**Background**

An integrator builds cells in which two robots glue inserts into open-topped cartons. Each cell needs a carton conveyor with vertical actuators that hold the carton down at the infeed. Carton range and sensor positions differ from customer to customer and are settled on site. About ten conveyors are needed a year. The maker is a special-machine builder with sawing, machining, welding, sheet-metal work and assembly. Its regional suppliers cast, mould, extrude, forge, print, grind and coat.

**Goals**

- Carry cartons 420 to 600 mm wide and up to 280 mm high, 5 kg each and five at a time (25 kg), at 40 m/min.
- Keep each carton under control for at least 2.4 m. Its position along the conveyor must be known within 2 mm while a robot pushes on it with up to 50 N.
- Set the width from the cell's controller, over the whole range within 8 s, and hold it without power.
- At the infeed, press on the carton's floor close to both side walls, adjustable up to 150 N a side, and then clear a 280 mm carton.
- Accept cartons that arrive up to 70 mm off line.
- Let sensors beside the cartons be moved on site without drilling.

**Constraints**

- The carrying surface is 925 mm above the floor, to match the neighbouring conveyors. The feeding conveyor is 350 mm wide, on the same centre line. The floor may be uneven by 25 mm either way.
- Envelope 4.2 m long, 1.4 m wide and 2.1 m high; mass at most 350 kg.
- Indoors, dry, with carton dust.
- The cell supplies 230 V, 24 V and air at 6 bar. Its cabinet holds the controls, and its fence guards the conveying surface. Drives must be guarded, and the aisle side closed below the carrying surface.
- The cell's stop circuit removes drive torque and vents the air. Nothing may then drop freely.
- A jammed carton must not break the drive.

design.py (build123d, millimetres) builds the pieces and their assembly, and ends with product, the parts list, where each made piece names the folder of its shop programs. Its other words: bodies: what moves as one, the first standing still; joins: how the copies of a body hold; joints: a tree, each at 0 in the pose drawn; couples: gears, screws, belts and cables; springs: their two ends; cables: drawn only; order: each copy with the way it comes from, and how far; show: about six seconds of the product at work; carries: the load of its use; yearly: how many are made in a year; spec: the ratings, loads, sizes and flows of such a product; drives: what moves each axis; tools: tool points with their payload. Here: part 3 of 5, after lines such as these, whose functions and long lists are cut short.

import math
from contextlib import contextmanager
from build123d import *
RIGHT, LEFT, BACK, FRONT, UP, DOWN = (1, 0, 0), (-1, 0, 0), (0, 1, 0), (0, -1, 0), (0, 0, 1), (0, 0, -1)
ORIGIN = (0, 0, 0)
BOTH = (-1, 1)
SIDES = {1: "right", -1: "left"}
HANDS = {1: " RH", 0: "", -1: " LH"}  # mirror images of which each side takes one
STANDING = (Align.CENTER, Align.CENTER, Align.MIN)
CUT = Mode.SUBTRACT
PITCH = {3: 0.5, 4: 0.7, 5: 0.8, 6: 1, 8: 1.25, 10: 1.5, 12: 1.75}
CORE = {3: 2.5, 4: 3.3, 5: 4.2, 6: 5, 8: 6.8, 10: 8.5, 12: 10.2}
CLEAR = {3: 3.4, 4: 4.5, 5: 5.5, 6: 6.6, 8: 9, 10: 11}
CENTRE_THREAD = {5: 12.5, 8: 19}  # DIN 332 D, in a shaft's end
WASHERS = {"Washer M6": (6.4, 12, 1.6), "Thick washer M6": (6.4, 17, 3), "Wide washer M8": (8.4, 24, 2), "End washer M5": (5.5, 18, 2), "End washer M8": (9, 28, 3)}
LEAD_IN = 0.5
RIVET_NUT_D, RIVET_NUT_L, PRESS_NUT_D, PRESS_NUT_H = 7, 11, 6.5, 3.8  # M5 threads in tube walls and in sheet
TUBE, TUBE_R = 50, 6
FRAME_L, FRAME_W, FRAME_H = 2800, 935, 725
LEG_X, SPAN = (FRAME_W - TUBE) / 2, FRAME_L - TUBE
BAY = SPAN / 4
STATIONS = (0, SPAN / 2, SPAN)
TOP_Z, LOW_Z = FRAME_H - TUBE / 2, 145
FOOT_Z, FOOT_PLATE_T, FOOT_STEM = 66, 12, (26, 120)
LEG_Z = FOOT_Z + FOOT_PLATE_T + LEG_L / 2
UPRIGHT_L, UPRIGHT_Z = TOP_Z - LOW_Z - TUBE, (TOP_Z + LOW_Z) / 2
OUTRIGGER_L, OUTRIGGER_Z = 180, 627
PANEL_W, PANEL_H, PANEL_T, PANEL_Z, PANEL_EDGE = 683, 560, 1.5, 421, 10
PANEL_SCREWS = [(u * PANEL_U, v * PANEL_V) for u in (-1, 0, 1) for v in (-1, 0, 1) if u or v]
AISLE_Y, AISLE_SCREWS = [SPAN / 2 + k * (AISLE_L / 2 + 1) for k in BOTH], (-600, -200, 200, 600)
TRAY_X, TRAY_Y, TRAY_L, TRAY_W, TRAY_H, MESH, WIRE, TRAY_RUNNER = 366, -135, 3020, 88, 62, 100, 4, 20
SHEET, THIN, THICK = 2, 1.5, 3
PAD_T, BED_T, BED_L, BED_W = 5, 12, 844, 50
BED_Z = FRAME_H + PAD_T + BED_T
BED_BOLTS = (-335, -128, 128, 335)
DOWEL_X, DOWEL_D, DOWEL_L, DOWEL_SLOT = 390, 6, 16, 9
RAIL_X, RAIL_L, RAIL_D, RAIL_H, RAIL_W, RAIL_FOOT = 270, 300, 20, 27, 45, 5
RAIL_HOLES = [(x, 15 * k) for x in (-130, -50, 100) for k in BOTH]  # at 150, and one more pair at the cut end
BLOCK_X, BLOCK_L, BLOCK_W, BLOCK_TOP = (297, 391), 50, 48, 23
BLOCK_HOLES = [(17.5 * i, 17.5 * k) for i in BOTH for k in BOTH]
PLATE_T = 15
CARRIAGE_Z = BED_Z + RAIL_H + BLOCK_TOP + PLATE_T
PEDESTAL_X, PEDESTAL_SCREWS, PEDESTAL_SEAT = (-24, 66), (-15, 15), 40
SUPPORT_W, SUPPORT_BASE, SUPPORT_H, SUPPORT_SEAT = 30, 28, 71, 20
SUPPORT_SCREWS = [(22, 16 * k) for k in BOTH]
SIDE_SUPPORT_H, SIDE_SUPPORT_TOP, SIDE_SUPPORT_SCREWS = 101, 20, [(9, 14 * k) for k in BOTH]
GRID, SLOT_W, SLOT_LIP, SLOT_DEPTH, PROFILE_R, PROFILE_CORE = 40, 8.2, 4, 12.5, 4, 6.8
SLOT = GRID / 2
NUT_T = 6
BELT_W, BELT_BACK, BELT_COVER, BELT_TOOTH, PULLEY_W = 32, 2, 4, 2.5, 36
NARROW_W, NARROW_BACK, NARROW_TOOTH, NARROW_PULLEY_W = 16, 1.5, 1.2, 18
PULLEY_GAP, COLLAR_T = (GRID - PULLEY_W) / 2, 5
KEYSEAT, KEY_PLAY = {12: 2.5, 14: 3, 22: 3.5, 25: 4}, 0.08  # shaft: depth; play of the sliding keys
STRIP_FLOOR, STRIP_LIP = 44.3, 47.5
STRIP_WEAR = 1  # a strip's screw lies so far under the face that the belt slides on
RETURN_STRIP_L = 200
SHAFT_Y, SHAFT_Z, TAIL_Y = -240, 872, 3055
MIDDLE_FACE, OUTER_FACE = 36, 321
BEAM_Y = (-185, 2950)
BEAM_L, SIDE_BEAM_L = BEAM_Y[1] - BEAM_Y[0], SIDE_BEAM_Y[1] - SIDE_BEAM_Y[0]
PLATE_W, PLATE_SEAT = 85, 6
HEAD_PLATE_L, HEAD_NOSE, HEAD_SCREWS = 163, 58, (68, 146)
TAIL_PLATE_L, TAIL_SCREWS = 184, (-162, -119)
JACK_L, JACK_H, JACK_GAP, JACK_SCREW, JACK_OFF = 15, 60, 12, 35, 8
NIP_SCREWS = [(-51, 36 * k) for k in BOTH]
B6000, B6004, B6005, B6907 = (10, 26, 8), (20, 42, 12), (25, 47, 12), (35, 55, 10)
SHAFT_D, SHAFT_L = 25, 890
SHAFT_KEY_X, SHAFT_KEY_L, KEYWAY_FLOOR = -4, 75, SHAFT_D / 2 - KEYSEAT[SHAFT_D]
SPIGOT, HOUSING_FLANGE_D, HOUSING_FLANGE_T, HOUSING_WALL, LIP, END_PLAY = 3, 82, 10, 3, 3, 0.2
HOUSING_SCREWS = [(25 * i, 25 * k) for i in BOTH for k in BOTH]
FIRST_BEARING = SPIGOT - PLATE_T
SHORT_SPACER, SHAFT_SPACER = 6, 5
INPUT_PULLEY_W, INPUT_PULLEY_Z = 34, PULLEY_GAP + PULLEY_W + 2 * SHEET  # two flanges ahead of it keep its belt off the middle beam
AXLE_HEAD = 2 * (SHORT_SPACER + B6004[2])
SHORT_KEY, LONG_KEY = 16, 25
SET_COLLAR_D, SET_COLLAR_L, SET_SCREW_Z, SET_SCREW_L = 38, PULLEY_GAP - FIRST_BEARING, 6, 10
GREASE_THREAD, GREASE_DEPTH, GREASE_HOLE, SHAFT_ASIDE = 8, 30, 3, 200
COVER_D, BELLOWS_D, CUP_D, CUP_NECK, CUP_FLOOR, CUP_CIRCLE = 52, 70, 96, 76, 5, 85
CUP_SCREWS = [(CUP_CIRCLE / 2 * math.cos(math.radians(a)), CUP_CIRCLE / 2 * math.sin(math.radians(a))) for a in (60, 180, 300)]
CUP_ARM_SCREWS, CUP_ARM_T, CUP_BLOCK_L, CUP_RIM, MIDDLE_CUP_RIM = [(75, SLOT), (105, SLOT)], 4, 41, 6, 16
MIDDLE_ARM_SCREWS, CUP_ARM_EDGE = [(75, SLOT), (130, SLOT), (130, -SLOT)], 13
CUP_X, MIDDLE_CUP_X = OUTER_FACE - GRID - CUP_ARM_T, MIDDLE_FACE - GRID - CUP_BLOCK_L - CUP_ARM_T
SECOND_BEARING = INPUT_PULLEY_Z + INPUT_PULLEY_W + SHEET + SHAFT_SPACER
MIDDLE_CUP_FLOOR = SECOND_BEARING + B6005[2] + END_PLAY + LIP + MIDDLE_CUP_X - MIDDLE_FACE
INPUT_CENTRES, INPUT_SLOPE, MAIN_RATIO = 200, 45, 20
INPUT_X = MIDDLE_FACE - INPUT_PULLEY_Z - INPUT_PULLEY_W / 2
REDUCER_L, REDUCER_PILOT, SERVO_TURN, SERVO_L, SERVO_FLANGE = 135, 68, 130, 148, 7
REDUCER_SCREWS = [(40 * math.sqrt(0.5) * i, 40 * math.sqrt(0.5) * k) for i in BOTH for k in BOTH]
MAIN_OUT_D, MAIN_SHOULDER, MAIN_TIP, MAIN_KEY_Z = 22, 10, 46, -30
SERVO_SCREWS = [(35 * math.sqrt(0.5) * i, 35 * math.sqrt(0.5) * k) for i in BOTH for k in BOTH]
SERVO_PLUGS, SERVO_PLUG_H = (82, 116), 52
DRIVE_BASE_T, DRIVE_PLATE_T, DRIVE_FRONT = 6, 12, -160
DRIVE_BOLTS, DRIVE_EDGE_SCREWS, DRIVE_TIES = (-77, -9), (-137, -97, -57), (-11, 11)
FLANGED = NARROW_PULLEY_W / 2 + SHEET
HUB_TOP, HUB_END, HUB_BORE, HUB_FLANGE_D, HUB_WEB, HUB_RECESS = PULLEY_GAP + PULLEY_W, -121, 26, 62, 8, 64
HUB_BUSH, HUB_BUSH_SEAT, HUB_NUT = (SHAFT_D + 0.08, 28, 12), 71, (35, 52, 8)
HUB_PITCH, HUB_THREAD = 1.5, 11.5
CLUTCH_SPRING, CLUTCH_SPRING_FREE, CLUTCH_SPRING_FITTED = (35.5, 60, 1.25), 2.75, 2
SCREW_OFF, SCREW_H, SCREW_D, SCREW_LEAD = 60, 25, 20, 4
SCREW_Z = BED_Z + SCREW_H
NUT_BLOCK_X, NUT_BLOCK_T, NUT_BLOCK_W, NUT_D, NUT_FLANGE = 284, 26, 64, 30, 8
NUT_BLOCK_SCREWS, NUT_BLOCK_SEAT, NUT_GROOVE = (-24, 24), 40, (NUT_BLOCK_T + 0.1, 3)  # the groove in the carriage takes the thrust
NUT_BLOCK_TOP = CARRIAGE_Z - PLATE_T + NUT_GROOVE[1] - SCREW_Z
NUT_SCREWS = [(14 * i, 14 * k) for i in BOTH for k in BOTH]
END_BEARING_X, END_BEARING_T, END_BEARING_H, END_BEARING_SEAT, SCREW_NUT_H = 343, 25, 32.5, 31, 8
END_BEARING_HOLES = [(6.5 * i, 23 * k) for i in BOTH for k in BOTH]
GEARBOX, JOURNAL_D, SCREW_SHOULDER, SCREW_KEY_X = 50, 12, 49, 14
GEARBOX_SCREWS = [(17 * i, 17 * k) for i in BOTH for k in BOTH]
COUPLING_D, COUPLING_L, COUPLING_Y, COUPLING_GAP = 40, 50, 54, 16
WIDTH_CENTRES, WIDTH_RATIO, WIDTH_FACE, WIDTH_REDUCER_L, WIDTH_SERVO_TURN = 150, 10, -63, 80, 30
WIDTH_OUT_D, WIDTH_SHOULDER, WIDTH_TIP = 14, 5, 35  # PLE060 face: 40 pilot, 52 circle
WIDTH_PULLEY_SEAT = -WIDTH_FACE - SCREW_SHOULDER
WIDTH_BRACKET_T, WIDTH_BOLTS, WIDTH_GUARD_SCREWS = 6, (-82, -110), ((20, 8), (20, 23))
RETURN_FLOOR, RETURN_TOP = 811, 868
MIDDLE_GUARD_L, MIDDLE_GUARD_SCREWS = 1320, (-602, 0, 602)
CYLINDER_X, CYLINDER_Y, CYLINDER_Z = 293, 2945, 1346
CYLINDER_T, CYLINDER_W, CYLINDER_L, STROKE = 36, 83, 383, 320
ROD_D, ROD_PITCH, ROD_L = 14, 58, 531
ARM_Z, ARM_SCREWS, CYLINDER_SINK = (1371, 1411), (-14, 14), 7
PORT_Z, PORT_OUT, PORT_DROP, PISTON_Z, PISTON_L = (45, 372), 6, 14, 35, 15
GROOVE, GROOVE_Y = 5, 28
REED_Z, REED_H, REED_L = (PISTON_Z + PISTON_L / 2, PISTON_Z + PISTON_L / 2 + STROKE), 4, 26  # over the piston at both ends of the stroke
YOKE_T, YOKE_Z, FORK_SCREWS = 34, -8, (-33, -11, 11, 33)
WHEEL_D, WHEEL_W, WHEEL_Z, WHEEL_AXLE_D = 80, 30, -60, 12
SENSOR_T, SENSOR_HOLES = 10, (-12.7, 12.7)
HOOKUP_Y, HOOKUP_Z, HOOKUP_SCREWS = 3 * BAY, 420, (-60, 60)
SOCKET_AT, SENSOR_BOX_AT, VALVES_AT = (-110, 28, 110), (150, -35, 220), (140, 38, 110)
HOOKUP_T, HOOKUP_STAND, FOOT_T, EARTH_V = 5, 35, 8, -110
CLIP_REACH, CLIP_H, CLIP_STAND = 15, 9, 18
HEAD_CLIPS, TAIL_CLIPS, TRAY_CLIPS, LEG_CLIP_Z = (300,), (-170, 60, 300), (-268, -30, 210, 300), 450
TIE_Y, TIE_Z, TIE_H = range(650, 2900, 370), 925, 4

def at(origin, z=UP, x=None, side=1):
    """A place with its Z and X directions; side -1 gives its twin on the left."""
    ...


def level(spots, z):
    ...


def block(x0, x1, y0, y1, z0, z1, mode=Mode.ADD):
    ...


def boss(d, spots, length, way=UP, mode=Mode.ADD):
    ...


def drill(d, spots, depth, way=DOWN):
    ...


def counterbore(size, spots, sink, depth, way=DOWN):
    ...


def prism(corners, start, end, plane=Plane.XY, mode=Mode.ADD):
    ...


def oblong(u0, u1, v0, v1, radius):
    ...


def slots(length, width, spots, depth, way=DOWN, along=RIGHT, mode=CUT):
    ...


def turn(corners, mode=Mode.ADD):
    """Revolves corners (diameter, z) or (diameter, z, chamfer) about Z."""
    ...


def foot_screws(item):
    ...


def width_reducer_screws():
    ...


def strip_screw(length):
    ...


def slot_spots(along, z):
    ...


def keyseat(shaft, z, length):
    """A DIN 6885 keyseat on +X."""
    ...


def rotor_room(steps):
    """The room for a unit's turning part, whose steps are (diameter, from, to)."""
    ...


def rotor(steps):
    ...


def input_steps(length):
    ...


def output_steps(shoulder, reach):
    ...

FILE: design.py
def servo_adapter(length, angle):
    """The square motor flange on a reducer's back."""
    with BuildSketch(Plane.XY.offset(length), mode=Mode.PRIVATE) as square:
        RectangleRounded(62, 62, 5, rotation=angle)
    extrude(square.sketch, -12)
    drill(50, [(0, 0, length)], 4)
    drill(20, [(0, 0, length)], 10)
    drill(5, [Vector(x, y, length).rotate(Axis.Z, angle) for x, y in SERVO_SCREWS], 11)
    rotor_room(input_steps(length))


def reducer_input(length, angle):
    with BuildPart() as part:
        rotor(input_steps(length))
        drill(14, [(0, 0, length - 8)], 23)
        with Locations(Location((0, 0, length - 31), angle)):
            Box(9.3, 5, 23, align=(Align.MIN, Align.CENTER, Align.MIN), mode=CUT)
    return part.part


SERVO_ROTOR = [(14, -30, 15), (32, 15, 95), (8, 95, 130)]


def make_main_reducer_case():
    with BuildPart() as part:
        turn([(0, -5), (REDUCER_PILOT - 0.03, -5, LEAD_IN), (REDUCER_PILOT - 0.03, 0), (90, 0), (90, 32, 1), (84, 32), (84, 38), (100, 38, 1), (100, 47, 0.5), (98, 47),
              (98, 48), (100, 48, 0.5), (100, 58, 2), (76, 58), (76, 92, 2), (56, 92), (56, 102), (62, 102), (62, 112), (54, 112), (54, REDUCER_L - 12), (0, REDUCER_L - 12)])
        with Locations((0, 0, 58)), PolarLocations(44, 6):
            Cylinder(3.5, 3, align=STANDING)
        servo_adapter(REDUCER_L, -SERVO_TURN)
        rotor_room(output_steps(35, MAIN_SHOULDER))
        drill(6, level(REDUCER_SCREWS, 0), 12, UP)
    return part.part


def make_main_reducer_output():
    with BuildPart() as part:
        rotor([(MAIN_OUT_D, -MAIN_TIP, -MAIN_SHOULDER), *output_steps(35, MAIN_SHOULDER)])
        keyseat(MAIN_OUT_D, MAIN_KEY_Z, LONG_KEY)
        drill(12.2, [(0, 0, 30)], 10.2)
        drill(8, [(0, 0, -MAIN_TIP)], CENTRE_THREAD[8], UP)
    return part.part


def make_main_reducer_input():
    return reducer_input(REDUCER_L, -SERVO_TURN)


def make_width_reducer_case():
    with BuildPart() as part:
        turn([(0, -3), (40, -3, LEAD_IN), (40, 0), (60, 0), (60, WIDTH_REDUCER_L - 12), (0, WIDTH_REDUCER_L - 12)])
        servo_adapter(WIDTH_REDUCER_L, -WIDTH_SERVO_TURN)
        rotor_room(output_steps(17, WIDTH_SHOULDER))
        drill(5, level(width_reducer_screws(), 0), 10, UP)
    return part.part


def make_width_reducer_output():
    with BuildPart() as part:
        rotor([(WIDTH_OUT_D, -WIDTH_TIP, -WIDTH_SHOULDER), *output_steps(17, WIDTH_SHOULDER)])
        keyseat(WIDTH_OUT_D, -WIDTH_PULLEY_SEAT - FLANGED, SHORT_KEY)
        drill(12.2, [(0, 0, 30)], 10.2)
        drill(5, [(0, 0, -WIDTH_TIP)], CENTRE_THREAD[5], UP)
    return part.part


def make_width_reducer_input():
    return reducer_input(WIDTH_REDUCER_L, -WIDTH_SERVO_TURN)


def make_servo_stator():
    with BuildPart() as part:
        with BuildSketch():
            RectangleRounded(60, 60, 3)
        extrude(amount=SERVO_FLANGE)
        with BuildSketch(Plane.XY.offset(SERVO_FLANGE)):
            Rectangle(60, 60)
            with GridLocations(60, 60, 2, 2):
                RectangleRounded(21, 21, 5, mode=CUT)
        extrude(amount=SERVO_L - SERVO_FLANGE)
        with BuildSketch(Plane.XY.offset(100), Plane.XY.offset(SERVO_L - 8)):
            Rectangle(62, 62)
            Rectangle(58, 58, mode=CUT)
        extrude(amount=1, mode=CUT)
        boss(49.97, [ORIGIN], 3, DOWN)
        boss(38, [(0, 0, SERVO_L)], 1.5)  # encoder cap
        for z in SERVO_PLUGS:  # power and encoder plugs
            prism(oblong(-12, 12, z - 15, z + 15, 6), 29, SERVO_PLUG_H, Plane.YZ)
        drill(CLEAR[5], level(SERVO_SCREWS, 0), SERVO_FLANGE, UP)
        rotor_room(SERVO_ROTOR)
    return part.part


def make_servo_rotor():
    with BuildPart() as part:
        rotor(SERVO_ROTOR)
        slots(20, 5, [(9, 0, -19)], 5, LEFT, UP, Mode.ADD)
    return part.part


RIGHT_COVER = (MIDDLE_FACE - FIRST_BEARING + B6005[2] + END_PLAY + LIP, CUP_X - CUP_FLOOR)
LEFT_COVER = (MIDDLE_CUP_FLOOR - MIDDLE_CUP_X, RIGHT_COVER[1])


def spring_cover(ends, turns, wave):
    """Overlapping turns of spring strip; wave gives one turn as (diameter, share of the pitch)."""
    length = ends[1] - ends[0]
    skin = [(d, (k + share) * length / turns) for k in range(turns) for d, share in wave] + [(wave[0][0], length)]
    with BuildPart() as part:
        turn(skin + [(d - 2, z) for d, z in skin[::-1]])  # rings for the spiral
    return part.part


def make_right_spring_cover():
    return spring_cover(RIGHT_COVER, 9, [(COVER_D, 0), (COVER_D, 0.7), (COVER_D - 5, 0.78), (COVER_D - 5, 0.92)])


def make_left_spring_cover():
    return spring_cover(LEFT_COVER, 9, [(BELLOWS_D, 0), (BELLOWS_D, 0.15), (BELLOWS_D - 14, 0.35), (BELLOWS_D - 14, 0.65), (BELLOWS_D, 0.85)])


def cylinder_body(s):
    half, wide = CYLINDER_T / 2, CYLINDER_W / 2
    with BuildPart() as part:
        prism(oblong(-half, half, -wide, wide, 3), 0, CYLINDER_L)
        with BuildSketch(Plane.XY.offset(11), Plane.XY.offset(CYLINDER_L - 13)):  # seams of the end caps
            Rectangle(CYLINDER_T + 2, CYLINDER_W + 2)
            RectangleRounded(CYLINDER_T - 2, CYLINDER_W - 2, 2, mode=CUT)
        extrude(amount=1, mode=CUT)
        for k, y in ((-1, 0), (1, 0), (1, -GROOVE_Y), (1, GROOVE_Y)):  # sensor grooves
            block(k * (half - GROOVE), k * half, y - GROOVE / 2, y + GROOVE / 2, 12, CYLINDER_L, CUT)
        drill(ROD_D + 0.06, [(0, k * ROD_PITCH / 2, 0) for k in BOTH], CYLINDER_L, UP)
        drill(10.06, [ORIGIN], PISTON_Z, UP)
        drill(20.06, [(0, 0, PISTON_Z)], STROKE + PISTON_L, UP)
        for z in (*ARM_Z, ARM_Z[1] + 200):
            counterbore(5, [(-half, y, z - CYLINDER_Z) for y in ARM_SCREWS], CYLINDER_SINK, CYLINDER_T, RIGHT)
            drill(CORE[5], [(12 * k, wide, z - CYLINDER_Z) for k in BOTH], 8, FRONT)  # for mounting it on edge
        boss(10, [(0, s * (wide - 1), z) for z in PORT_Z], 11, (0, s, 0))  # elbow flow controls, toward the infeed on both sides
        boss(7, [(0, s * (wide + PORT_OUT), z) for z in PORT_Z], PORT_DROP, DOWN)
    return part.part


def make_right_cylinder_body():
    return cylinder_body(1)


def make_left_cylinder_body():
    return cylinder_body(-1)


def make_cylinder_slide():
    with BuildPart() as part:
        prism(oblong(-YOKE_T / 2, YOKE_T / 2, -40.5, 40.5, 2), YOKE_Z - 6, YOKE_Z + 6)
        boss(ROD_D, [(0, k * ROD_PITCH / 2, YOKE_Z) for k in BOTH], ROD_L - YOKE_Z)
        chamfer(part.edges().group_by(Axis.Z)[-1], 1)
        rotor([(10, YOKE_Z, STROKE + PISTON_Z), (20, STROKE + PISTON_Z, STROKE + PISTON_Z + PISTON_L)])
        for k in BOTH:
            drill(5, [(k * YOKE_T / 2, y, YOKE_Z) for y in FORK_SCREWS], 11, (-k, 0, 0))
    return part.part


def make_wheel():
    half, hub = WHEEL_W / 2, YOKE_T / 2 - 0.3
    side = [(WHEEL_AXLE_D, hub), (22, hub), (24, 8), (56, 8), (60, half), (WHEEL_D, half)]
    with BuildPart() as part:
        turn(side + [(d, -z) for d, z in side[::-1]])
        fillet(part.edges().filter_by(GeomType.CIRCLE).group_by(SortBy.RADIUS)[-1], 4)
    return part.part


def make_reed_switch():
    with BuildPart() as part:
        Box(REED_H, GROOVE, REED_L)
    return part.part


def make_light_barrier():
    """Looks along +X; its lead leaves the back."""
    with BuildPart() as part:
        prism(oblong(-5, 15, -16.5, 16.5, 2), 0, SENSOR_T)
        boss(7, [(15, k * 5, SENSOR_T / 2) for k in BOTH], 1, RIGHT)
        boss(7, [(-5, 0, SENSOR_T / 2)], 5, LEFT)
        drill(3.2, [(0, y, 0) for y in SENSOR_HOLES], SENSOR_T, UP)
    return part.part


def make_cable_clip():
    with BuildPart() as part:
        block(-6, 6, -6, CLIP_REACH - 2, 0, THIN)
        boss(2 * CLIP_H - 0.4, [(-6, CLIP_REACH, CLIP_H)], 12, RIGHT)
        drill(15, [(-6, CLIP_REACH, CLIP_H)], 12, RIGHT)
        drill(5.3, [ORIGIN], THIN, UP)
    return part.part


def make_tie_mount():
    with BuildPart() as part:
        block(-9.5, 9.5, -9.5, 9.5, 0, 2)
        block(-1.5, 1.5, -6.5, 6.5, 2, TIE_H + 3)
        block(-1.5, 1.5, -5.5, 5.5, 2, TIE_H + 2, CUT)
    return part.part


def make_earth_lug():
    with BuildPart() as part:
        boss(10, [ORIGIN], 1)
        block(0, 15, -2.5, 2.5, 0, 1)
        boss(5.6, [(8, 0, 3)], 7, RIGHT)
        drill(5.3, [ORIGIN], 1, UP)
    return part.part


def port_places(count, pitch):
    return [(k - (count - 1) / 2) * pitch for k in range(count)]


def hookup_unit(item, high, deep, ports, pitch, port_d):
    """A box on two screw feet, with a row of ports that look down."""
    half = item[2] / 2
    prism(oblong(-half - 7, half + 7, -high / 2, high / 2, 4), 0, FOOT_T)
    prism(oblong(8 - half, half - 8, -high / 2, high / 2, 4), FOOT_T, deep)
    boss(port_d, [(x, -high / 2, deep - 10) for x in port_places(ports, pitch)], 8, FRONT)
    drill(CLEAR[5], [(k * half, 0, 0) for k in BOTH], FOOT_T, UP)


SOCKET, SENSOR_BOX, VALVES = (44, 56, 4, 22, 16), (30, 28, 10, 20, 10), (40, 62, 4, 20, 12)  # height, depth, ports, their pitch and diameter


def make_cell_socket():
    with BuildPart() as part:
        hookup_unit(SOCKET_AT, *SOCKET)
        block(-38, 38, SOCKET[0] / 2 - 6, SOCKET[0] / 2, 20, 48, CUT)  # the cell's plug goes on from above
    return part.part


def make_sensor_box():
    with BuildPart() as part:
        hookup_unit(SENSOR_BOX_AT, *SENSOR_BOX)
    return part.part


def make_valve_terminal():
    with BuildPart() as part:
        hookup_unit(VALVES_AT, *VALVES)
        boss(22, [(k * 22, 0, VALVES[1]) for k in BOTH], 18)  # regulator knobs
        boss(14, [(0, VALVES[0] / 2, 30)], 12, BACK)  # air inlet
    return part.part


# ---------------------------------------------------------------- pieces

STEEL, SOFT_SHEET, SHAFT_STEEL, ALUMINIUM, EXTRUDED = "mild steel S235", "steel DC01", "steel C45", "aluminium 6061-T6", "aluminium 6063-T6"
GREY, BRIGHT, BLACK = "#8a8781 paint", "aluminium", "black plastic"
pieces = {}


def made(material, finish, *names):
    for name in names:
        pieces[name] = {"folder": name.lower().replace(" ", "_"), "material": material, "finish": finish}


def handed(*names):
    return [f"{side.capitalize()} {name}" for name in names for side in SIDES.values()]


def bought(name, what, grams, finish="zinc steel", material="steel", **more):
    pieces[name] = {"bought": what, "grams": grams, "finish": finish, "material": material, **more}


def tapped(size, spots, depth, way=DOWN, pitch=None):
    return [{"male": False, "d": size, "pitch": pitch or PITCH[size], "from": tuple(Vector(spot)), "to": tuple(Vector(spot) + Vector(way) * depth)} for spot in spots]


made(STEEL, GREY, "Far top rail", "Near top rail", "Head end tube", "Tail end tube", "Middle cross tube", "Cross tube", "Tray cross tube", "Clip cross tube",
     "Far leg", "Head leg", "Middle leg", "Tail leg", "Far upright", "Near upright", "Far low rail", "Near low rail", "Outrigger tube", "Outrigger stub",
     "Crush sleeve M6", "Crush sleeve M8", "Foot plate", "Bed pad", "Connection plate", "Width drive bracket", "Drive base", "Cup bracket", "Bearing bracket",
     "Cap flange", "Cap tube", "Cap disc", "Fork plate")
made(SOFT_SHEET, GREY, "Panel", "Aisle guard", "Drive guard", "Width belt guard", "Middle return guard", "Side cover", "Cover strap",
     *handed("front return guard", "rear return guard", "guard lip", "tail cover"))
made("structural steel S355", GREY, "Sensor upstand", "Post sensor bracket", *handed("box guard", "infeed guide"))
pieces["End panel"] = {**pieces["Panel"], "finish": "#878ba3 paint"}
made(STEEL, "zinc steel", "Tray clamp", "Input pulley flange", "Driver pulley flange", "Driven pulley flange", "Width pulley flange", "Width motor flange")
pieces["Foot plate"]["threads"] = tapped(12, [ORIGIN], FOOT_PLATE_T, UP)
made(ALUMINIUM, BRIGHT, "Middle bed", "End bed", "Pedestal", "Carriage plate", "Carriage plate RH", "Carriage plate LH", "Beam support", "Side support", "Nut block",
     "Middle head plate", "Outer head plate", "Spindle plate", "Tail plate", "Jack block", "Side bracket", "Narrow side bracket", "Shaft pulley", "Hub pulley",
     "Spindle pulley", "Tail pulley", "Twist driver pulley", "Twist driven pulley", "Width pulley", "Shaft housing", "Hub housing", "Cup block", "Left cup",
     "Reducer pulley", "Width motor pulley", "Drive foot", "Drive plate", "Guide bracket", "Cover block", "Post spacer", "Cylinder arm",
     "Roller bar RH", "Roller bar LH", "Plate spacer")
made(ALUMINIUM, "black anodised aluminium", "Middle cup")
made(EXTRUDED, BRIGHT, "Bottom beam", "Side beam", "Post")
made("HDPE", BLACK, "Bottom strip", "Side strip", "Return strip")
made("acetal (POM)", BLACK, "Nip guard", "Right cup")
made(SHAFT_STEEL, "blackened steel", "Set collar", "Sliding hub", "Key sleeve", "Spindle", "Shaft spacer", "Hub spacer", "Hub bearing spacer",
     "Spindle spacer", "Short spacer", "Reducer spacer", "Width motor spacer", "Roller pin", "Deflection roller", "Wheel axle")
pieces["Sliding hub"]["threads"] = [{"male": True, "d": HUB_NUT[0], "pitch": HUB_PITCH, "from": (0, 0, HUB_END), "to": (0, 0, HUB_END + HUB_THREAD)}]
made("phosphor bronze", "bronze", "Hub key")
made(SHAFT_STEEL, "zinc steel", "Tail axle")
made(SHAFT_STEEL, "steel", "Link shaft")
made(ALUMINIUM, BRIGHT, "Input pulley")

pieces.update({"Jack screw": {"bought": f"ISO4762 M8x{JACK_SCREW}"}, "Set screw with nylon patch": {"bought": f"ISO4026 M6x{SET_SCREW_L}"},
               "Nut M3": {"bought": "ISO4032 M3"}, "Nut M8": {"bought": "ISO4032 M8"}, "Foot nut": {"bought": "ISO4035 M12"}, "Washer M6": {"bought": "ISO7089 M6"},
               "Clinch nut": {"bought": "CLINCH M3"}, "Dowel": {"bought": f"ISO2338 {DOWEL_D}x{DOWEL_L}"}})
bought("Screw lock nut", "square lock nut RN12 M12x1 with locking set screw", 15, threads=tapped(JOURNAL_D, [ORIGIN], SCREW_NUT_H, UP, 1))
for number, what, weights in (
        (6000, "sealed ball bearing 6000-2RS 10 x 26 x 8", (6, 13)), (6004, "sealed ball bearing 6004-2RS 20 x 42 x 12", (23, 46)),
        (6005, "sealed insert ball bearing RALE25-NPP 25 x 47 x 12 with eccentric locking collar", (70, 50)), (6907, "sealed ball bearing 6907-2RS 35 x 55 x 10, clearance C3", (28, 47))):
    for ring, grams in zip(("inner", "outer"), weights):
        bought(f"Bearing {number} {ring}", what, grams, "steel")
for size in (5, 8):
    bought(f"Slot nut M{size}", f"roll-in T-slot nut with sprung ball, slot 8, M{size}", 10, threads=tapped(size, [ORIGIN], NUT_T))
bought("Rivet nut", "blind rivet nut M5, knurled, flush head", 1.6, threads=tapped(5, [(0, 0, -4)], RIVET_NUT_L - 4))
bought("Press nut", "press-in nut M5 with knurled collar", 1.3, threads=tapped(5, [(0, 0, THIN)], THIN + PRESS_NUT_H))
bought("Thick washer M6", "washer DIN 7349 M6", 4.6)
bought("End washer M5", "washer ISO 7094 M5", 3.6)
bought("End washer M8", "washer ISO 7094 M8", 13)
bought("Wide washer M8", "washer ISO 7093 M8", 6)
bought("Main shaft", f"keyed shafting {SHAFT_D} h6 in C45, straightened and ground, DIN 6885 keyway right through, {SHAFT_L} long, ends drilled and tapped M6", 3200, "steel",
       threads=[hole for k in BOTH for hole in tapped(6, [(0, 0, k * SHAFT_L / 2)], GREASE_THREAD, (0, 0, -k))])
bought("Hub lock nut", "slotted lock nut KM7 M35x1.5, set with thread lock", 65, threads=tapped(HUB_NUT[0], [ORIGIN], HUB_NUT[2], UP, HUB_PITCH))
bought("Hub bush", "wrapped bronze bush with grease pockets 25 x 28 x 12", 12, "brass", "phosphor bronze")
bought("Clutch bush", "wrapped dry bush 35 x 39 x 12", 21, "steel")
bought("Clutch lining", "friction lining for slip clutches 56 x 40 x 2.5, friction 0.27", 6, "#4a3f35 plastic", "phenolic laminate")
bought("Clutch spring", f"disc spring 60 x 35.5 x 1.25, {CLUTCH_SPRING_FREE} free, 930 N at {CLUTCH_SPRING_FITTED}", 18, "blackened steel", "spring steel")
bought("Grease nipple", "flush grease nipple DIN 3405 A M6", 2, threads=[{"male": True, "d": 6, "pitch": PITCH[6], "from": ORIGIN, "to": (0, 0, -6)}])
bought("Clip stand", f"spacer sleeve 5.3 x 12 x {CLIP_STAND}", 4, BRIGHT, "aluminium")
bought("Circlip", "circlip DIN 472 42 x 1.75", 5, "blackened steel", "spring steel", flexible=True)
bought("Hub circlip", "circlip DIN 472 55 x 2", 8, "blackened steel", "spring steel", flexible=True)
for size, grams in ((f"8x7x{SHAFT_KEY_L}", 32), (f"6x6x{LONG_KEY}", 7), (f"5x5x{SHORT_KEY}", 3), (f"4x4x{SHORT_KEY}", 2)):
    bought(f"Key {size}", f"parallel key DIN 6885 A {size}", grams, "steel")
bought("Levelling foot", "levelling foot, 50 pad with anchor lug, M12 stem", 310,
       threads=[{"male": True, "d": 12, "pitch": PITCH[12], "from": (0, 0, FOOT_STEM[0]), "to": (0, 0, FOOT_STEM[1])}])
bought("Cable tray", "wire mesh cable tray 90 x 60, 3 m", 2400, "#77756f paint")
# A carton pinched at one station lifts the inner block with up to 4.8 kN, which a plain liner bears and an open ball bushing does not.
bought("Round rail", f"linear guide SBR20: supported round rail {RAIL_L}, ends chamfered and tapped M8, with open blocks on self-aligning plain liners, 6.3 kN in lift-off", 990, BRIGHT,
       threads=[hole for k in BOTH for hole in tapped(8, [(k * RAIL_L / 2, 0, RAIL_H)], CENTRE_THREAD[8], (-k, 0, 0))])
bought("Rail block", pieces["Round rail"]["bought"], 200, BRIGHT, "aluminium", threads=tapped(6, level(BLOCK_HOLES, BLOCK_TOP), 12))
for side in SIDES.values():
    unit = f"lead screw set Tr20x4 {side} hand with bronze flange nut, ends machined for BK12"
    bought(f"{side.capitalize()} width screw", unit, 680, "steel",
           threads=[{"male": True, "d": JOURNAL_D, "pitch": 1, "from": (0, 0, END_BEARING_X + 10), "to": (0, 0, END_BEARING_X + END_BEARING_T / 2 + SCREW_NUT_H + 2)}])
    bought(f"{side.capitalize()} width nut", unit, 220, "brass", "phosphor bronze")
bought("Link bush", "sintered bronze bush 12 x 16 x 20", 12, "brass", "sintered bronze")
bought("Jaw coupling", f"elastic jaw coupling {COUPLING_D} x {COUPLING_L} with clamp hubs, bores {JOURNAL_D}, 17 N m", 135, BRIGHT, "aluminium")
bought("Screw support", "fixed bearing unit BK12", 330, "steel")
bought("Screw support race", "fixed bearing unit BK12", 60, "steel")
BEVEL = "bevel gearbox 1:1, 50 cube, 12 hollow shaft, 10 N m"
bought("Bevel case", BEVEL, 330, BRIGHT, "aluminium", threads=tapped(5, level(GEARBOX_SCREWS, -GEARBOX / 2), 10, UP))
bought("Bevel hollow shaft", BEVEL, 70, "steel")
bought("Bevel stub shaft", BEVEL, 44, "steel")
for name, unit, weights, length, angle, size, spots, tip, centre in (
        ("Main", f"planetary reducer {MAIN_RATIO}:1, size 90, 8 arcmin", (2900, 380, 140), REDUCER_L, SERVO_TURN, 6, REDUCER_SCREWS, MAIN_TIP, 8),
        ("Width", f"planetary reducer {WIDTH_RATIO}:1, size 60", (620, 230, 100), WIDTH_REDUCER_L, WIDTH_SERVO_TURN, 5, width_reducer_screws(), WIDTH_TIP, 5)):
    holes = tapped(size, level(spots, 0), 2 * size, UP) + tapped(5, [Vector(x, y, length).rotate(Axis.Z, -angle) for x, y in SERVO_SCREWS], 11)
    bought(f"{name} reducer case", unit, weights[0], "#a9adc6 paint", "aluminium", threads=holes)
    bought(f"{name} reducer output", unit, weights[1], "steel", threads=tapped(centre, [(0, 0, -tip)], CENTRE_THREAD[centre], UP))
    bought(f"{name} reducer input", unit, weights[2], "steel")
SERVO = "AC servo motor 230 V 400 W 2.8 A, 1.27 N m, 3000 rpm, 60 flange, with multi-turn absolute encoder and thermal protector"
bought("Servo stator", SERVO, 1150, "#2c3233 paint", "aluminium")
bought("Servo rotor", SERVO, 350, "steel")
for name, what, grams, colour in (
        ("Bottom belt", "32 AT10-6890 with 4 mm grip cover", 2200, "#a01418"), ("Side belt", "32 AT10-5700 with 4 mm soft facing", 1600, "#2f7a3a"),
        ("Input belt", "32 AT10-700", 135, "#2f7a3a"), ("Width belt", "16 AT5-420", 23, "#d8d4c4"),
        *[(name, "16 AT5-900", 48, "#d8d4c4") for name in handed("twisted belt")]):
    bought(name, f"endless toothed belt {what}", grams, f"{colour} plastic", "TPU")
# Telescoping spirals of 0.3 strip, drawn as waved sleeves 1 thick
bought("Right spring cover", "spiral spring shaft cover 44/52, 50 to 250 long", 220, "steel", "spring steel", flexible=True)
bought("Left spring cover", "spiral spring shaft cover 54/70, 50 to 250 long", 300, "steel", "spring steel", flexible=True)
CYLINDER = f"guided pneumatic cylinder, bore 20, stroke {STROKE}, 6 bar, magnetic piston, with two one-way flow controls"
for name in handed("cylinder body"):
    bought(name, CYLINDER, 2100, "#6e6e6e paint", "aluminium")
bought("Cylinder slide", CYLINDER, 1750, "#5e5e5e paint",
       threads=[hole for k in BOTH for hole in tapped(5, [(k * YOKE_T / 2, y, YOKE_Z) for y in FORK_SCREWS], 11, (-k, 0, 0))])
bought("Wheel", "polyamide wheel with polyurethane tread 80 x 30, plain bore 12", 130, "#6a0a6a plastic", "PA6")
bought("Reed switch", "cylinder position sensor 24 V 10 mA with slot clamp", 2, BLACK, "PA6")
bought("Light barrier", "diffuse photoelectric sensor with background suppression, 24 V 30 mA PNP", 20, BLACK, "ABS")
bought("Cable clip", "rubber-lined P-clip DIN 3016, 15 x 12", 6, BLACK)
bought("Tie mount", "self-adhesive cable tie mount 19 x 19 with its tie", 1, BLACK, "PA6")
bought("Earth lug", "ring terminal DIN 46234 5-6 for the earth wire", 1.5, material="copper")
bought("Cell socket", "modular heavy-duty connector in surface housing, 400 V 16 A, with earth contact", 520, "grey paint", "aluminium")
bought("Sensor box", "sensor distribution box 24 V 2 A, 10 x M8", 180, BLACK, "PA6")
bought("Valve terminal", "valve terminal 24 V 3 W: two 5/2 valves with regulators, dump valve", 650, BRIGHT, "aluminium")


# ---------------------------------------------------------------- places, in the order of assembly

places, bodies, joins, joints, couples, springs, order = {}, {"frame": []}, [], [], [], [], []
benches, slot_steps = [order], {}


def rounded(vector):
    return [round(v, 4) for v in Vector(vector)]


def heading(place, way=UP):
    return (place * Pos(*way)).position - place.position


def copy_of(piece, place, body):
    places.setdefault(piece, []).append(place)
    name = f"{piece}-{len(places[piece])}"
    bodies.setdefault(body, []).append(name)
    return name


def step(names, way, travel, **route):
    benches[-1].append({"put": names, **(route or {"from": rounded(way), "travel": travel})} if benches[-1] else {"put": names})
    return names

def put(piece, place, body="frame", way=UP, travel=60):
    """One step that brings a copy, or a list of copies, from way."""
    several = isinstance(place, list)
    names = step([copy_of(piece, p, body) for p in (place if several else [place])], way, travel)
    return names if several else names[0]


def put_unit(parts, place, way=UP, travel=60):
    """The parts (piece, body) of one bought unit."""
    return step([copy_of(piece, place, body) for piece, body in parts], way, travel)


@contextmanager
def bench(name, way=UP, travel=120, **route):
    """Builds a group aside, and then brings it."""
    benches.append([])
    yield
    steps = benches.pop()
    benches[-1].append({"group": name, "steps": steps})
    step(["@" + name], way, travel, **route)


def join(kind, first, *others):
    joins.extend([first, other, kind] for other in others)


def fasten(kind, size, length, frame, spots, way=UP, body="frame", washer=None, room=10):
    """Screws whose heads, or their washers, bear on spots of a frame and look toward way."""
    if washer:
        put(washer, [frame * at(spot, way) for spot in spots], body, heading(frame, way), 20)
        spots = [Vector(spot) + Vector(way) * WASHERS[washer][2] for spot in spots]
    piece = f"{kind} screw M{size}x{length}" + " with nylon patch" * (kind == "Button" or size < 5)  # these clamp thin or soft pieces
    pieces[piece] = {"bought": {"Cap": "ISO4762", "Button": "ISO7380", "Sunk": "ISO10642"}[kind] + f" M{size}x{length}"}
    return put(piece, [frame * at(spot, way) for spot in spots], body, heading(frame, way), length + room)


def put_profile(piece, place, length, body, way=UP):
    """A slotted profile; the nuts of all that is later clamped to it are pushed in from its end, each to its place. A spare one rolls in through the slot."""
    name = put(piece, place, body, way)
    slot_steps[name] = (step([], heading(place), length + 20), heading(place), body)
    return name


def clamp(profile_name, grip, kind, size, length, frame, spots, way=UP):
    """Screws through grip into slot nuts."""
    nuts, along, body = slot_steps[profile_name]
    for spot in spots:
        under_lip = (frame * Pos(*spot)).position - heading(frame, way) * (grip + SLOT_LIP)
        nuts.append(copy_of(f"Slot nut M{size}", at(under_lip, heading(frame, way), along), body))
    return fasten(kind, size, length, frame, spots, way, body)


def rivet_nuts(wall, spots, way):
    join("crimp", wall, *put("Rivet nut", [at(spot, way) for spot in spots], way=way, travel=20))


def press_nuts(sheet, frame, spots, way, body):
    """Nuts behind a sheet whose outer face has these spots and looks toward way."""
    nuts = put("Press nut", [lift(frame * at(spot, way), -SHEET) for spot in spots], body, -heading(frame, way), 10)
    join("press", sheet, *nuts)  # their knurl cuts into the hole; drawn at the hole's size


def put_clips(spots, way, toward, body="frame", profile_name=None, stand=0):
    """P-clips, on rivet nuts or in a profile's slot, with their loops on the side toward."""
    frames = [at(spot, way, Vector(toward).cross(Vector(way))) for spot in spots]
    if stand:
        put("Clip stand", frames, body, way, 30)
    put("Cable clip", [lift(frame, stand) for frame in frames], body, way, 30)
    heads = [tuple(lift(frame, stand + THIN).position) for frame in frames]
    if profile_name:
        clamp(profile_name, stand + THIN, "Button", 5, stand + 12, WORLD, heads, way)
    else:
        fasten("Button", 5, 12, WORLD, heads, way, room=60)


def hinge(name, on, place, axis=None):
    joints.append({"name": name, "type": "hinge", "on": on, "moves": name, "at": rounded(place.position), "axis": rounded(axis or heading(place))})
    return name


def follow(follower, driver, between, **how):
    couples.append({"follows": follower, "drive": driver, "between": between, **how})


def put_bearing(number, place, inner_body, outer_body, seat_copy, way, travel=80):
    """Gives the inner ring."""
    inner, outer = put_unit([(f"Bearing {number} inner", inner_body), (f"Bearing {number} outer", outer_body)], place, way, travel)
    join("press", outer, seat_copy)
    return inner


def put_key(size, frame, radius, z, body, shaft):
    key = put(size, frame * at((radius, 0, z), RIGHT, UP), body, heading(frame, RIGHT), 30)
    join("press", key, shaft)  # tapped into a tight P9 seat and then shut in by its pulley; bought keys are drawn at nominal size
    return key


def lay_belt(piece, place, body="frame"):
    name = copy_of(piece, place, body)
    benches[-1].append({"put": [name], "in_place": "wound"})
    return name


def lift(frame, z):
    return frame * Pos(0, 0, z)


WORLD = Pos(0, 0, 0)


def weld_frame():
    """MIG welded in a jig, milled and reamed on its pads, and powder coated; then the dowels, rivet nuts and cable clips go on."""
    top = {-1: put("Far top rail", at((-LEG_X, SPAN / 2, TOP_Z), UP, FRONT))}
    across = [put("Head end tube", Pos(0, 0, TOP_Z)), put("Middle cross tube", Pos(0, SPAN / 2, TOP_Z)), put("Tail end tube", at((0, SPAN, TOP_Z), UP, LEFT)),
              *put("Cross tube", [Pos(0, k * BAY, TOP_Z) for k in (1, 3)])]
    top[1] = put("Near top rail", at((LEG_X, SPAN / 2, TOP_Z), UP, BACK))
    for y, cross in zip(STATIONS, across):
        join("weld", cross, *put("Crush sleeve M6", [Pos(x, y, FRAME_H - TUBE) for x in BED_BOLTS]))
    join("weld", across[0], *put("Crush sleeve M8", [at((DRIVE_PLATE_T / 2, -TUBE / 2, TOP_Z + z), BACK) for z in DRIVE_TIES], way=FRONT))
    join("weld", across[2], *put("Crush sleeve M8", [at((x, SPAN - TUBE / 2, TOP_Z), BACK) for x in WIDTH_BOLTS], way=BACK))
    pads = {(s, y): put("Bed pad", at((0, y, FRAME_H), UP, RIGHT, s)) for y in STATIONS for s in BOTH}
    for y, cross in zip(STATIONS, across):
        join("weld", cross, *[pads[s, y] for s in BOTH])
    legs, lows = {}, {}
    for s, side in ((-1, "Far"), (1, "Near")):
        names = ["Far leg"] * 3 if s < 0 else ["Head leg", "Middle leg", "Tail leg"]
        legs[s] = [put(name, at((s * LEG_X, y, LEG_Z), (0, -s, 0), UP), way=(s, 0, 0)) for name, y in zip(names, STATIONS)]
        lows[s] = put(f"{side} low rail", [at((s * LEG_X, k * BAY, LOW_Z), UP, (0, s, 0)) for k in (1, 3)], way=(s, 0, 0))
        uprights = put(f"{side} upright", [at((s * LEG_X, k * BAY, UPRIGHT_Z), (0, -s, 0), UP) for k in (1, 3)], way=(s, 0, 0))
        join("weld", top[s], *across, *legs[s], *uprights)
        join("weld", across[0], legs[s][0])
        join("weld", across[2], legs[s][2])
        for k in (0, 1):
            join("weld", lows[s][k], *legs[s][k:k + 2], uprights[k])
        for plate, over in zip(put("Foot plate", [Pos(s * LEG_X, y, FOOT_Z) for y in STATIONS], way=(s, 0, 0)), legs[s]):
            join("weld", plate, over)
    ties = [put(name, Pos(0, k * BAY, LOW_Z), way=DOWN if k % 2 else UP, travel=70) for k, name in enumerate(("Tray cross tube", *["Cross tube"] * 3, "Clip cross tube"))]
    for k, tie in enumerate(ties):
        join("weld", tie, *[(lows if k % 2 else legs)[s][k // 2] for s in BOTH])
    stubs = put("Outrigger stub", [at((s * LEG_X, -(TUBE + OUTRIGGER_L) / 2, OUTRIGGER_Z), (0, 0, s), BACK) for s in BOTH], way=FRONT)
    rail = put("Outrigger tube", Pos(0, -OUTRIGGER_L, OUTRIGGER_Z), way=FRONT)
    for s, stub in zip(BOTH, stubs):
        join("weld", stub, legs[s][0], rail)
    join("weld", rail, *put("Crush sleeve M8", [Pos(x, -OUTRIGGER_L, OUTRIGGER_Z - TUBE / 2) for x in DRIVE_BOLTS]))

    for (s, y), pad in pads.items():
        join("press", put("Dowel", Pos(s * DOWEL_X, y, FRAME_H)), pad)
    near = [legs[1][0], uprights[0], legs[1][1], uprights[1], legs[1][2]]
    walls = {}
    for k in range(4):
        for u, v in PANEL_SCREWS:
            post = k + (u > 0)
            wall = top[1] if v > 0 else lows[1][k // 2] if v < 0 and (u == 0 or post % 2) else near[post]
            walls.setdefault(wall, []).append((FRAME_W / 2, (k + 0.5) * BAY + u, PANEL_Z + v))
    for wall, spots in walls.items():
        rivet_nuts(wall, spots, RIGHT)
    rivet_nuts(top[1], [(LEG_X, y + v, FRAME_H) for y in AISLE_Y for v in AISLE_SCREWS], UP)
    for tie, y in ((ties[0], 0), (ties[-1], SPAN)):
        rivet_nuts(tie, [(s * TRAY_X, y, LOW_Z + TUBE / 2) for s in BOTH], UP)
    rivet_nuts(uprights[1], [(LEG_X - TUBE / 2, HOOKUP_Y, HOOKUP_Z + z) for z in (*HOOKUP_SCREWS, EARTH_V)], LEFT)
    under, over, inside = FRAME_H - TUBE, LOW_Z + TUBE / 2, LEG_X - TUBE / 2
    for wall, spots, way, toward in ((across[0], [(x, 0, under) for x in HEAD_CLIPS], DOWN, BACK), (across[2], [(x, SPAN, under) for x in TAIL_CLIPS], DOWN, BACK),
                                     (near[0], [(inside, 0, LEG_CLIP_Z)], LEFT, BACK), (near[-1], [(inside, SPAN, LEG_CLIP_Z)], LEFT, BACK),
                                     (ties[-1], [(x, SPAN, over) for x in TRAY_CLIPS[:-1]], UP, BACK), (ties[-1], [(TRAY_CLIPS[-1], SPAN, over)], UP, FRONT)):
        rivet_nuts(wall, spots, way)
        for spot in spots:
            put_clips([spot], way, toward)


HOOKUP = at((LEG_X - TUBE / 2 - HOOKUP_STAND - HOOKUP_T, HOOKUP_Y, HOOKUP_Z), RIGHT)  # its units face the panels


def fit_out_frame():
    corners = [(s * LEG_X, y) for s in BOTH for y in STATIONS]
    for k, (x, y) in enumerate(corners):
        with bench(f"foot {k + 1}", DOWN, 70):
            put("Levelling foot", Pos(x, y, 0) * Rot(0, 0, 210))
            put("Foot nut", Pos(x, y, FOOT_Z - 6), travel=70)
    put("Cable tray", [Pos(s * TRAY_X, TRAY_Y, LOW_Z + TUBE / 2) for s in BOTH], way=FRONT, travel=TRAY_L + 100)
    spots = [(s * TRAY_X, y, LOW_Z + TUBE / 2 + WIRE) for s in BOTH for y in (0, SPAN)]
    put("Tray clamp", [Pos(*spot) for spot in spots], travel=80)
    fasten("Button", 5, 16, lift(WORLD, THICK), spots)
    with bench("connection plate", LEFT):
        put("Connection plate", HOOKUP)
        for piece, item in (("Cell socket", SOCKET_AT), ("Sensor box", SENSOR_BOX_AT), ("Valve terminal", VALVES_AT)):
            put(piece, HOOKUP * Pos(*item[:2], HOOKUP_T), way=RIGHT)
            fasten("Button", 5, 14, HOOKUP, level(foot_screws(item), HOOKUP_T + FOOT_T))
        put("Plate spacer", [HOOKUP * Pos(0, v, HOOKUP_T) for v in HOOKUP_SCREWS], way=RIGHT)
    fasten("Cap", 5, 50, HOOKUP, [(0, v, 0) for v in HOOKUP_SCREWS], DOWN)
    lug = HOOKUP * at((0, EARTH_V, HOOKUP_T + HOOKUP_STAND), DOWN, LEFT)
    put("Earth lug", lug, way=LEFT)  # on a spot that is masked from the coat
    fasten("Button", 5, 12, lug, [(0, 0, 1)])
    put("End bed", [at((0, 0, BED_Z), UP, LEFT), Pos(0, SPAN, BED_Z)])
    put("Middle bed", Pos(0, SPAN / 2, BED_Z))
    fasten("Cap", 6, 65, WORLD, [(x, y, FRAME_H - TUBE) for y in STATIONS for x in BED_BOLTS], DOWN)
    for rail in [at((RAIL_X, y, BED_Z), UP, RIGHT, s) for s in BOTH for y in STATIONS]:
        put("Round rail", rail)
        fasten("Cap", 5, 16, rail, level(RAIL_HOLES, RAIL_FOOT))
    for s in BOTH:
        put_rail_stops(s, -1)


def put_rail_stops(s, end):
    """The blocks meet these washers 5 past the narrowest setting (end -1) and 7 past the widest (1), before anything else touches."""
    fasten("Button", 8, 16, WORLD, [(s * (RAIL_X + end * RAIL_L / 2), y, BED_Z + RAIL_H) for y in STATIONS], (s * end, 0, 0), washer="Wide washer M8")


def fit_carriage(s, y, inward=0):
    """Each carriage is slid onto its own rail; at an end station its nut block passes over the screw and onto the nut."""
    body, frame = f"{SIDES[s]} side", at((OUTER_FACE, y, CARRIAGE_Z), UP, RIGHT, s)
    with bench(f"{SIDES[s]} carriage {STATIONS.index(y) + 1}", (s, 0, 0), 170):
        put("Carriage plate" + HANDS[s * inward], frame, body)
        put("Rail block", [Pos(s * x, y, BED_Z + RAIL_H) for x in BLOCK_X], body, DOWN)
        fasten("Cap", 6, 16, frame, [(x + u - OUTER_FACE, v, PLATE_SEAT - PLATE_T) for x in BLOCK_X for u, v in BLOCK_HOLES], UP, body)
        put("Side support", frame, body)
        fasten("Cap", 8, 30, frame, level(SIDE_SUPPORT_SCREWS, -PLATE_T), DOWN, body)
        if inward:
            nut = at((s * (NUT_BLOCK_X + NUT_BLOCK_T / 2), y + inward * SCREW_OFF, SCREW_Z), RIGHT)
            put("Nut block", nut, body, DOWN)
            fasten("Cap", 6, 50, nut, [(x, NUT_BLOCK_TOP - NUT_BLOCK_SEAT, 0) for x in NUT_BLOCK_SCREWS], FRONT, body)


def put_pedestal(y):
    name = put("Pedestal", Pos(0, y, BED_Z))
    fasten("Cap", 6, 50, WORLD, [(x, y, BED_Z + PEDESTAL_SEAT) for x in PEDESTAL_SCREWS])
    return name


def put_servo(name, frame, length, angle, ratio, output):
    """A reducer with its servo; gives the reducer's output shaft."""
    rotor_body = hinge(f"{name.lower()} rotor", "frame", lift(frame, length), RIGHT)
    parts = [(f"{name} reducer case", "frame"), (f"{name} reducer output", output), (f"{name} reducer input", rotor_body)]
    with bench(f"{name.lower()} servo", heading(frame), 70):
        _, shaft, sun = put_unit(parts, frame)
        back = lift(frame, length) * Rot(0, 0, angle)
        put_unit([("Servo stator", "frame"), ("Servo rotor", rotor_body)], back, heading(frame))
        fasten("Cap", 5, 16, back, level(SERVO_SCREWS, SERVO_FLANGE))
    follow(rotor_body, output, [sun, shaft], ratio=ratio, unit=True)
    return shaft


def put_flanged(pulley, disc, frame, z, body, way, key=None):
    """A narrow pulley about z between its two flanges, pushed on from way (up or down the frame's Z)."""
    first, last = [z - FLANGED, z + FLANGED - SHEET][::way[2]]
    put(disc, lift(frame, first), body, heading(frame, way))
    if key:
        put_key(key[0], frame, key[1], z, body, key[2])
    name = put(pulley, lift(frame, z - NARROW_PULLEY_W / 2), body, heading(frame, way))
    put(disc, lift(frame, last), body, heading(frame, way))
    return name


def fit_width_drive():
    """Two pairs of screws, joined by bevel gearboxes and a link shaft."""
    ends = {"head screws": (SCREW_OFF, 1), "tail screws": (SPAN - SCREW_OFF, -1)}
    link = hinge("link shaft", "frame", at((0, SPAN / 2, SCREW_Z), BACK))
    pedestal = put_pedestal(SPAN / 2)
    join("press", put("Link bush", at((0, (SPAN - BLOCK_W) / 2, SCREW_Z), BACK), way=FRONT), pedestal)  # sold oversize (r6); drawn as fitted
    gears, couplings, key = {}, {}, f"Key 4x4x{SHORT_KEY}"

    def gearbox(body, way):
        y, inward = ends[body]
        frame = at((0, y, SCREW_Z), UP, (inward, 0, 0))
        hinge(body, "frame", frame, RIGHT)
        gears[body] = put_unit([("Bevel case", "frame"), ("Bevel hollow shaft", body), ("Bevel stub shaft", link)], frame, way)[1:]
        fasten("Cap", 5, 20, frame, level(GEARBOX_SCREWS, -SCREW_H - BED_T), DOWN)

    def coupling(body):
        y, inward = ends[body]
        couplings[body] = put("Jaw coupling", at((0, y + inward * COUPLING_Y, SCREW_Z), BACK, UP), link, BACK)

    gearbox("head screws", UP)
    coupling("head screws")
    rod = put("Link shaft", at((0, SPAN / 2, SCREW_Z), BACK, UP), link, BACK, SPAN)
    coupling("tail screws")
    gearbox("tail screws", BACK)
    for body, (y, inward) in ends.items():
        join("clamp", couplings[body], gears[body][1], rod)
        for s, side in SIDES.items():
            frame, slide = at((0, y, SCREW_Z), RIGHT, UP, s), f"{side} side"
            with bench(f"{side} {body[:-1]}", (s, 0, 0), 480):
                screw, nut = step([copy_of(f"{side.capitalize()} width screw", frame, body), copy_of(f"{side.capitalize()} width nut", lift(frame, NUT_BLOCK_X), slide)], UP, 0)
                if (body, s) == ("tail screws", -1):
                    driven = put_flanged("Width pulley", "Width pulley flange", frame, SCREW_SHOULDER - FLANGED, body, DOWN, (key, 3.5, screw))
                put_key(key, frame, 3.5, SCREW_KEY_X, body, screw)
            fit_carriage(s, y - inward * SCREW_OFF, inward)
            for spot in level(NUT_SCREWS, NUT_BLOCK_X - NUT_FLANGE):
                fasten("Cap", 5, 20, frame, [spot], DOWN, slide)
            support = Pos(s * END_BEARING_X, y, SCREW_Z)
            step([copy_of("Screw support", support, "frame"), copy_of("Screw support race", lift(frame, END_BEARING_X), body)], (s, 0, 0), 150)
            fasten("Cap", 6, 40, support, level(END_BEARING_HOLES, END_BEARING_SEAT - SCREW_H))
            put("Screw lock nut", lift(frame, END_BEARING_X + END_BEARING_T / 2 + 1), body, (s, 0, 0))
            if (body, s) == ("tail screws", 1):
                follow(body, "width", [screw, nut], ratio=-360 / SCREW_LEAD, unit=True)
            elif body == "tail screws":
                follow("left width", body, [nut, screw], ratio=SCREW_LEAD / 360, unit=True)
    for s in SIDES:
        fit_carriage(s, SPAN / 2)
        put_rail_stops(s, 1)
    follow(link, "tail screws", gears["tail screws"][::-1], ratio=-1, unit=True)
    follow("head screws", link, gears["head screws"], ratio=-1, unit=True)

    bracket = Pos(WIDTH_FACE, SPAN + TUBE / 2, SCREW_Z)
    put("Width drive bracket", bracket, way=BACK)
    fasten("Cap", 8, 65, WORLD, [(x, SPAN + TUBE / 2 + WIDTH_BRACKET_T, TOP_Z) for x in WIDTH_BOLTS], BACK)
    put("Nut M8", [at((x, SPAN - TUBE / 2, TOP_Z), FRONT) for x in WIDTH_BOLTS], way=FRONT)
    frame = at((WIDTH_FACE, SPAN - SCREW_OFF + WIDTH_CENTRES, SCREW_Z), LEFT, BACK)
    body = hinge("width reducer", "frame", frame, RIGHT)
    shaft = put_servo("Width", frame, WIDTH_REDUCER_L, -WIDTH_SERVO_TURN, WIDTH_RATIO, body)
    fasten("Button", 5, 14, frame, level(width_reducer_screws(), -WIDTH_BRACKET_T), DOWN)
    put("Width motor spacer", lift(frame, -WIDTH_PULLEY_SEAT), body, RIGHT)
    key = (f"Key 5x5x{SHORT_KEY}", WIDTH_OUT_D / 2 - KEYSEAT[WIDTH_OUT_D], shaft)
    driver = put_flanged("Width motor pulley", "Width motor flange", frame, -WIDTH_PULLEY_SEAT - FLANGED, body, DOWN, key)
    fasten("Button", 5, 12, frame, [(0, 0, -WIDTH_PULLEY_SEAT - 2 * FLANGED)], DOWN, body, "End washer M5")
    follow(body, "tail screws", [driver, driven], belt=lay_belt("Width belt", at((FLANGED - SCREW_SHOULDER, SPAN - SCREW_OFF, SCREW_Z), RIGHT)))
    put("Width belt guard", bracket, travel=90)
    fasten("Button", 5, 8, bracket, [(-THIN, y, z) for y, z in WIDTH_GUARD_SCREWS], LEFT)
    put_pedestal(0)
    put_pedestal(SPAN)


def put_beam(kind, place, length, body):
    """A beam with a strip for each run of its belt; a side belt runs on edge, so its return is carried all along."""
    name = put_profile(f"{kind} beam", place, length, body)
    back = ("Side strip", length) if kind == "Side" else ("Return strip", RETURN_STRIP_L)
    for piece, strip_length, frame in ((f"{kind} strip", length, place), (*back, place * at((0, 0, length), DOWN, LEFT))):
        put(piece, frame, body, BACK, strip_length + 20)
        fasten("Sunk", 5, 35, frame, [(STRIP_FLOOR - STRIP_WEAR, 0, strip_screw(strip_length))], RIGHT, body)  # set with thread lock, because the strip creeps
    return name


def fit_tail(name, frame, beam_name, body, axis, guarded=True):
    """An idler on its plate, and the jack screw that tensions the belt to 700 N before the plate's four screws are tightened; gives the pulley."""
    idler, back = hinge(name, body, lift(frame, SLOT), axis), heading(frame, DOWN)
    with bench(name, back, 70):
        pulley = put("Tail pulley", lift(frame, PULLEY_GAP), idler)
        put_bearing(6004, lift(frame, AXLE_HEAD - B6004[2]), body, idler, pulley, back)
        put("Short spacer", lift(frame, SHORT_SPACER + B6004[2]), body, back)
        put_bearing(6004, lift(frame, SHORT_SPACER), body, idler, pulley, back)
        join("snap", put("Circlip", lift(frame, SHORT_SPACER - 1.8), idler, back), pulley)
        put("Tail axle", frame, body, heading(frame))
        put("Short spacer", frame, body, back)
        put("Tail plate", frame, body, back)
        fasten("Sunk", 10, 25, frame, [(0, 0, -PLATE_T)], DOWN, body)
    clamp(beam_name, PLATE_SEAT, "Cap", 8, 16, frame, slot_spots(TAIL_SCREWS, -PLATE_SEAT), DOWN)
    jack = frame * Pos(-TAIL_PLATE_L - JACK_GAP - JACK_L / 2, 0, 0)
    screw = frame * at((-TAIL_PLATE_L - JACK_SCREW, 0, -JACK_OFF), LEFT, BACK)
    with bench(f"{name} jack", back, 40):
        put("Jack block", jack, body)
        put("Jack screw", screw, body, FRONT)
    clamp(beam_name, PLATE_T, "Cap", 8, 25, jack, slot_spots([0], -PLATE_T), DOWN)
    if guarded:
        put("Nip guard", frame, body, heading(frame))
        fasten("Cap", 5, 50, frame, level(NIP_SCREWS, GRID), UP, body)
    return pulley


def fit_second_bearing(beam_name, turning):
    """With it, the middle belt and the input belt pull between two bearings, and none of their pull reaches the hubs."""
    face, bracket = at((MIDDLE_CUP_X, SHAFT_Y, SHAFT_Z), LEFT), at((MIDDLE_CUP_X, SHAFT_Y, SHAFT_Z), RIGHT)
    put("Cup block", lift(bracket, CUP_ARM_T), way=LEFT)
    with bench("second bearing", LEFT, SHAFT_L / 2):
        case = put("Middle cup", face)
        put_bearing(6005, lift(face, SECOND_BEARING + MIDDLE_CUP_X - MIDDLE_FACE), turning, "frame", case, RIGHT)
        put("Bearing bracket", bracket, way=RIGHT)
        fasten("Cap", 4, MIDDLE_CUP_RIM + CUP_ARM_T, face, level(CUP_SCREWS, MIDDLE_CUP_RIM))
    clamp(beam_name, CUP_BLOCK_L + CUP_ARM_T, "Cap", 8, 55, bracket, level(MIDDLE_ARM_SCREWS, 0), DOWN)


def fit_middle_unit(reducer_pulley):
    """The fixed belt with the main shaft and its input belt; gives the shaft."""
    head, mid = at((MIDDLE_FACE, SHAFT_Y, SHAFT_Z), LEFT), MIDDLE_FACE - SLOT
    body, off = hinge("main shaft", "frame", lift(head, FIRST_BEARING - B6005[2] / 2), RIGHT), SHAFT_L / 2 + 80
    with bench("middle unit", UP, 200):
        beam_name = put_beam("Bottom", at((mid, BEAM_Y[0], SHAFT_Z), BACK, UP), BEAM_L, "frame")
        with bench("middle head", RIGHT):
            case = put("Shaft housing", head)
            put_bearing(6005, head * at((0, 0, FIRST_BEARING), DOWN), body, "frame", case, LEFT)
            put("Middle head plate", head, way=LEFT)
            fasten("Cap", 5, 20, head, level(HOUSING_SCREWS, -PLATE_T - HOUSING_FLANGE_T), DOWN)
        clamp(beam_name, PLATE_SEAT, "Cap", 8, 16, head, slot_spots(HEAD_SCREWS, -PLATE_SEAT), DOWN)
        centre, keyed = at((0, SHAFT_Y, SHAFT_Z), RIGHT, UP), at((MIDDLE_FACE, SHAFT_Y, SHAFT_Z), LEFT, UP)
        shaft = put("Main shaft", centre, body, RIGHT, off)
        put("Set collar", lift(keyed, FIRST_BEARING), body, LEFT, off)
        put(f"Key 8x7x{SHAFT_KEY_L}", centre * at((KEYWAY_FLOOR, 0, SHAFT_KEY_X), RIGHT, UP), body, UP, 30)
        shaft_pulley = put("Shaft pulley", lift(keyed, PULLEY_GAP), body, LEFT, off)
        for z in (PULLEY_GAP + PULLEY_W, INPUT_PULLEY_Z - SHEET):
            put("Input pulley flange", lift(keyed, z), body, LEFT, off)
        input_pulley = put("Input pulley", lift(keyed, INPUT_PULLEY_Z), body, LEFT, off)
        put("Input pulley flange", lift(keyed, INPUT_PULLEY_Z + INPUT_PULLEY_W), body, LEFT, off)
        put("Shaft spacer", lift(keyed, SECOND_BEARING - SHAFT_SPACER), body, LEFT, off)
        tail = fit_tail("middle tail", at((MIDDLE_FACE, TAIL_Y, SHAFT_Z), LEFT), beam_name, "frame", RIGHT)
        follow("middle tail", body, [tail, shaft_pulley], belt=lay_belt("Bottom belt", at((mid, SHAFT_Y, SHAFT_Z), RIGHT)))
        guards = [Pos(mid, k * BAY, RETURN_FLOOR) for k in (1, 3)]
        put("Middle return guard", guards, way=DOWN, travel=70)
        for guard in guards:
            for k in BOTH:
                clamp(beam_name, THIN, "Button", 5, 12, guard, [(k * (SLOT + THIN), y, SHAFT_Z - SLOT - RETURN_FLOOR) for y in MIDDLE_GUARD_SCREWS], (k, 0, 0))
        put("Beam support", [Pos(MIDDLE_FACE, y, CARRIAGE_Z) for y in STATIONS], way=RIGHT)
        clamp(beam_name, PLATE_T, "Cap", 8, 25, WORLD, [(MIDDLE_FACE + PLATE_T, y, SHAFT_Z - SLOT) for y in STATIONS], RIGHT)
    fasten("Cap", 6, 30, WORLD, [(MIDDLE_FACE + u, y + v, CARRIAGE_Z + SUPPORT_SEAT) for y in STATIONS for u, v in SUPPORT_SCREWS])
    follow("main reducer", body, [reducer_pulley, input_pulley], belt=lay_belt("Input belt", at((INPUT_X, SHAFT_Y, SHAFT_Z), RIGHT) * Rot(0, 0, -INPUT_SLOPE)))
    fit_second_bearing(beam_name, body)
    return shaft
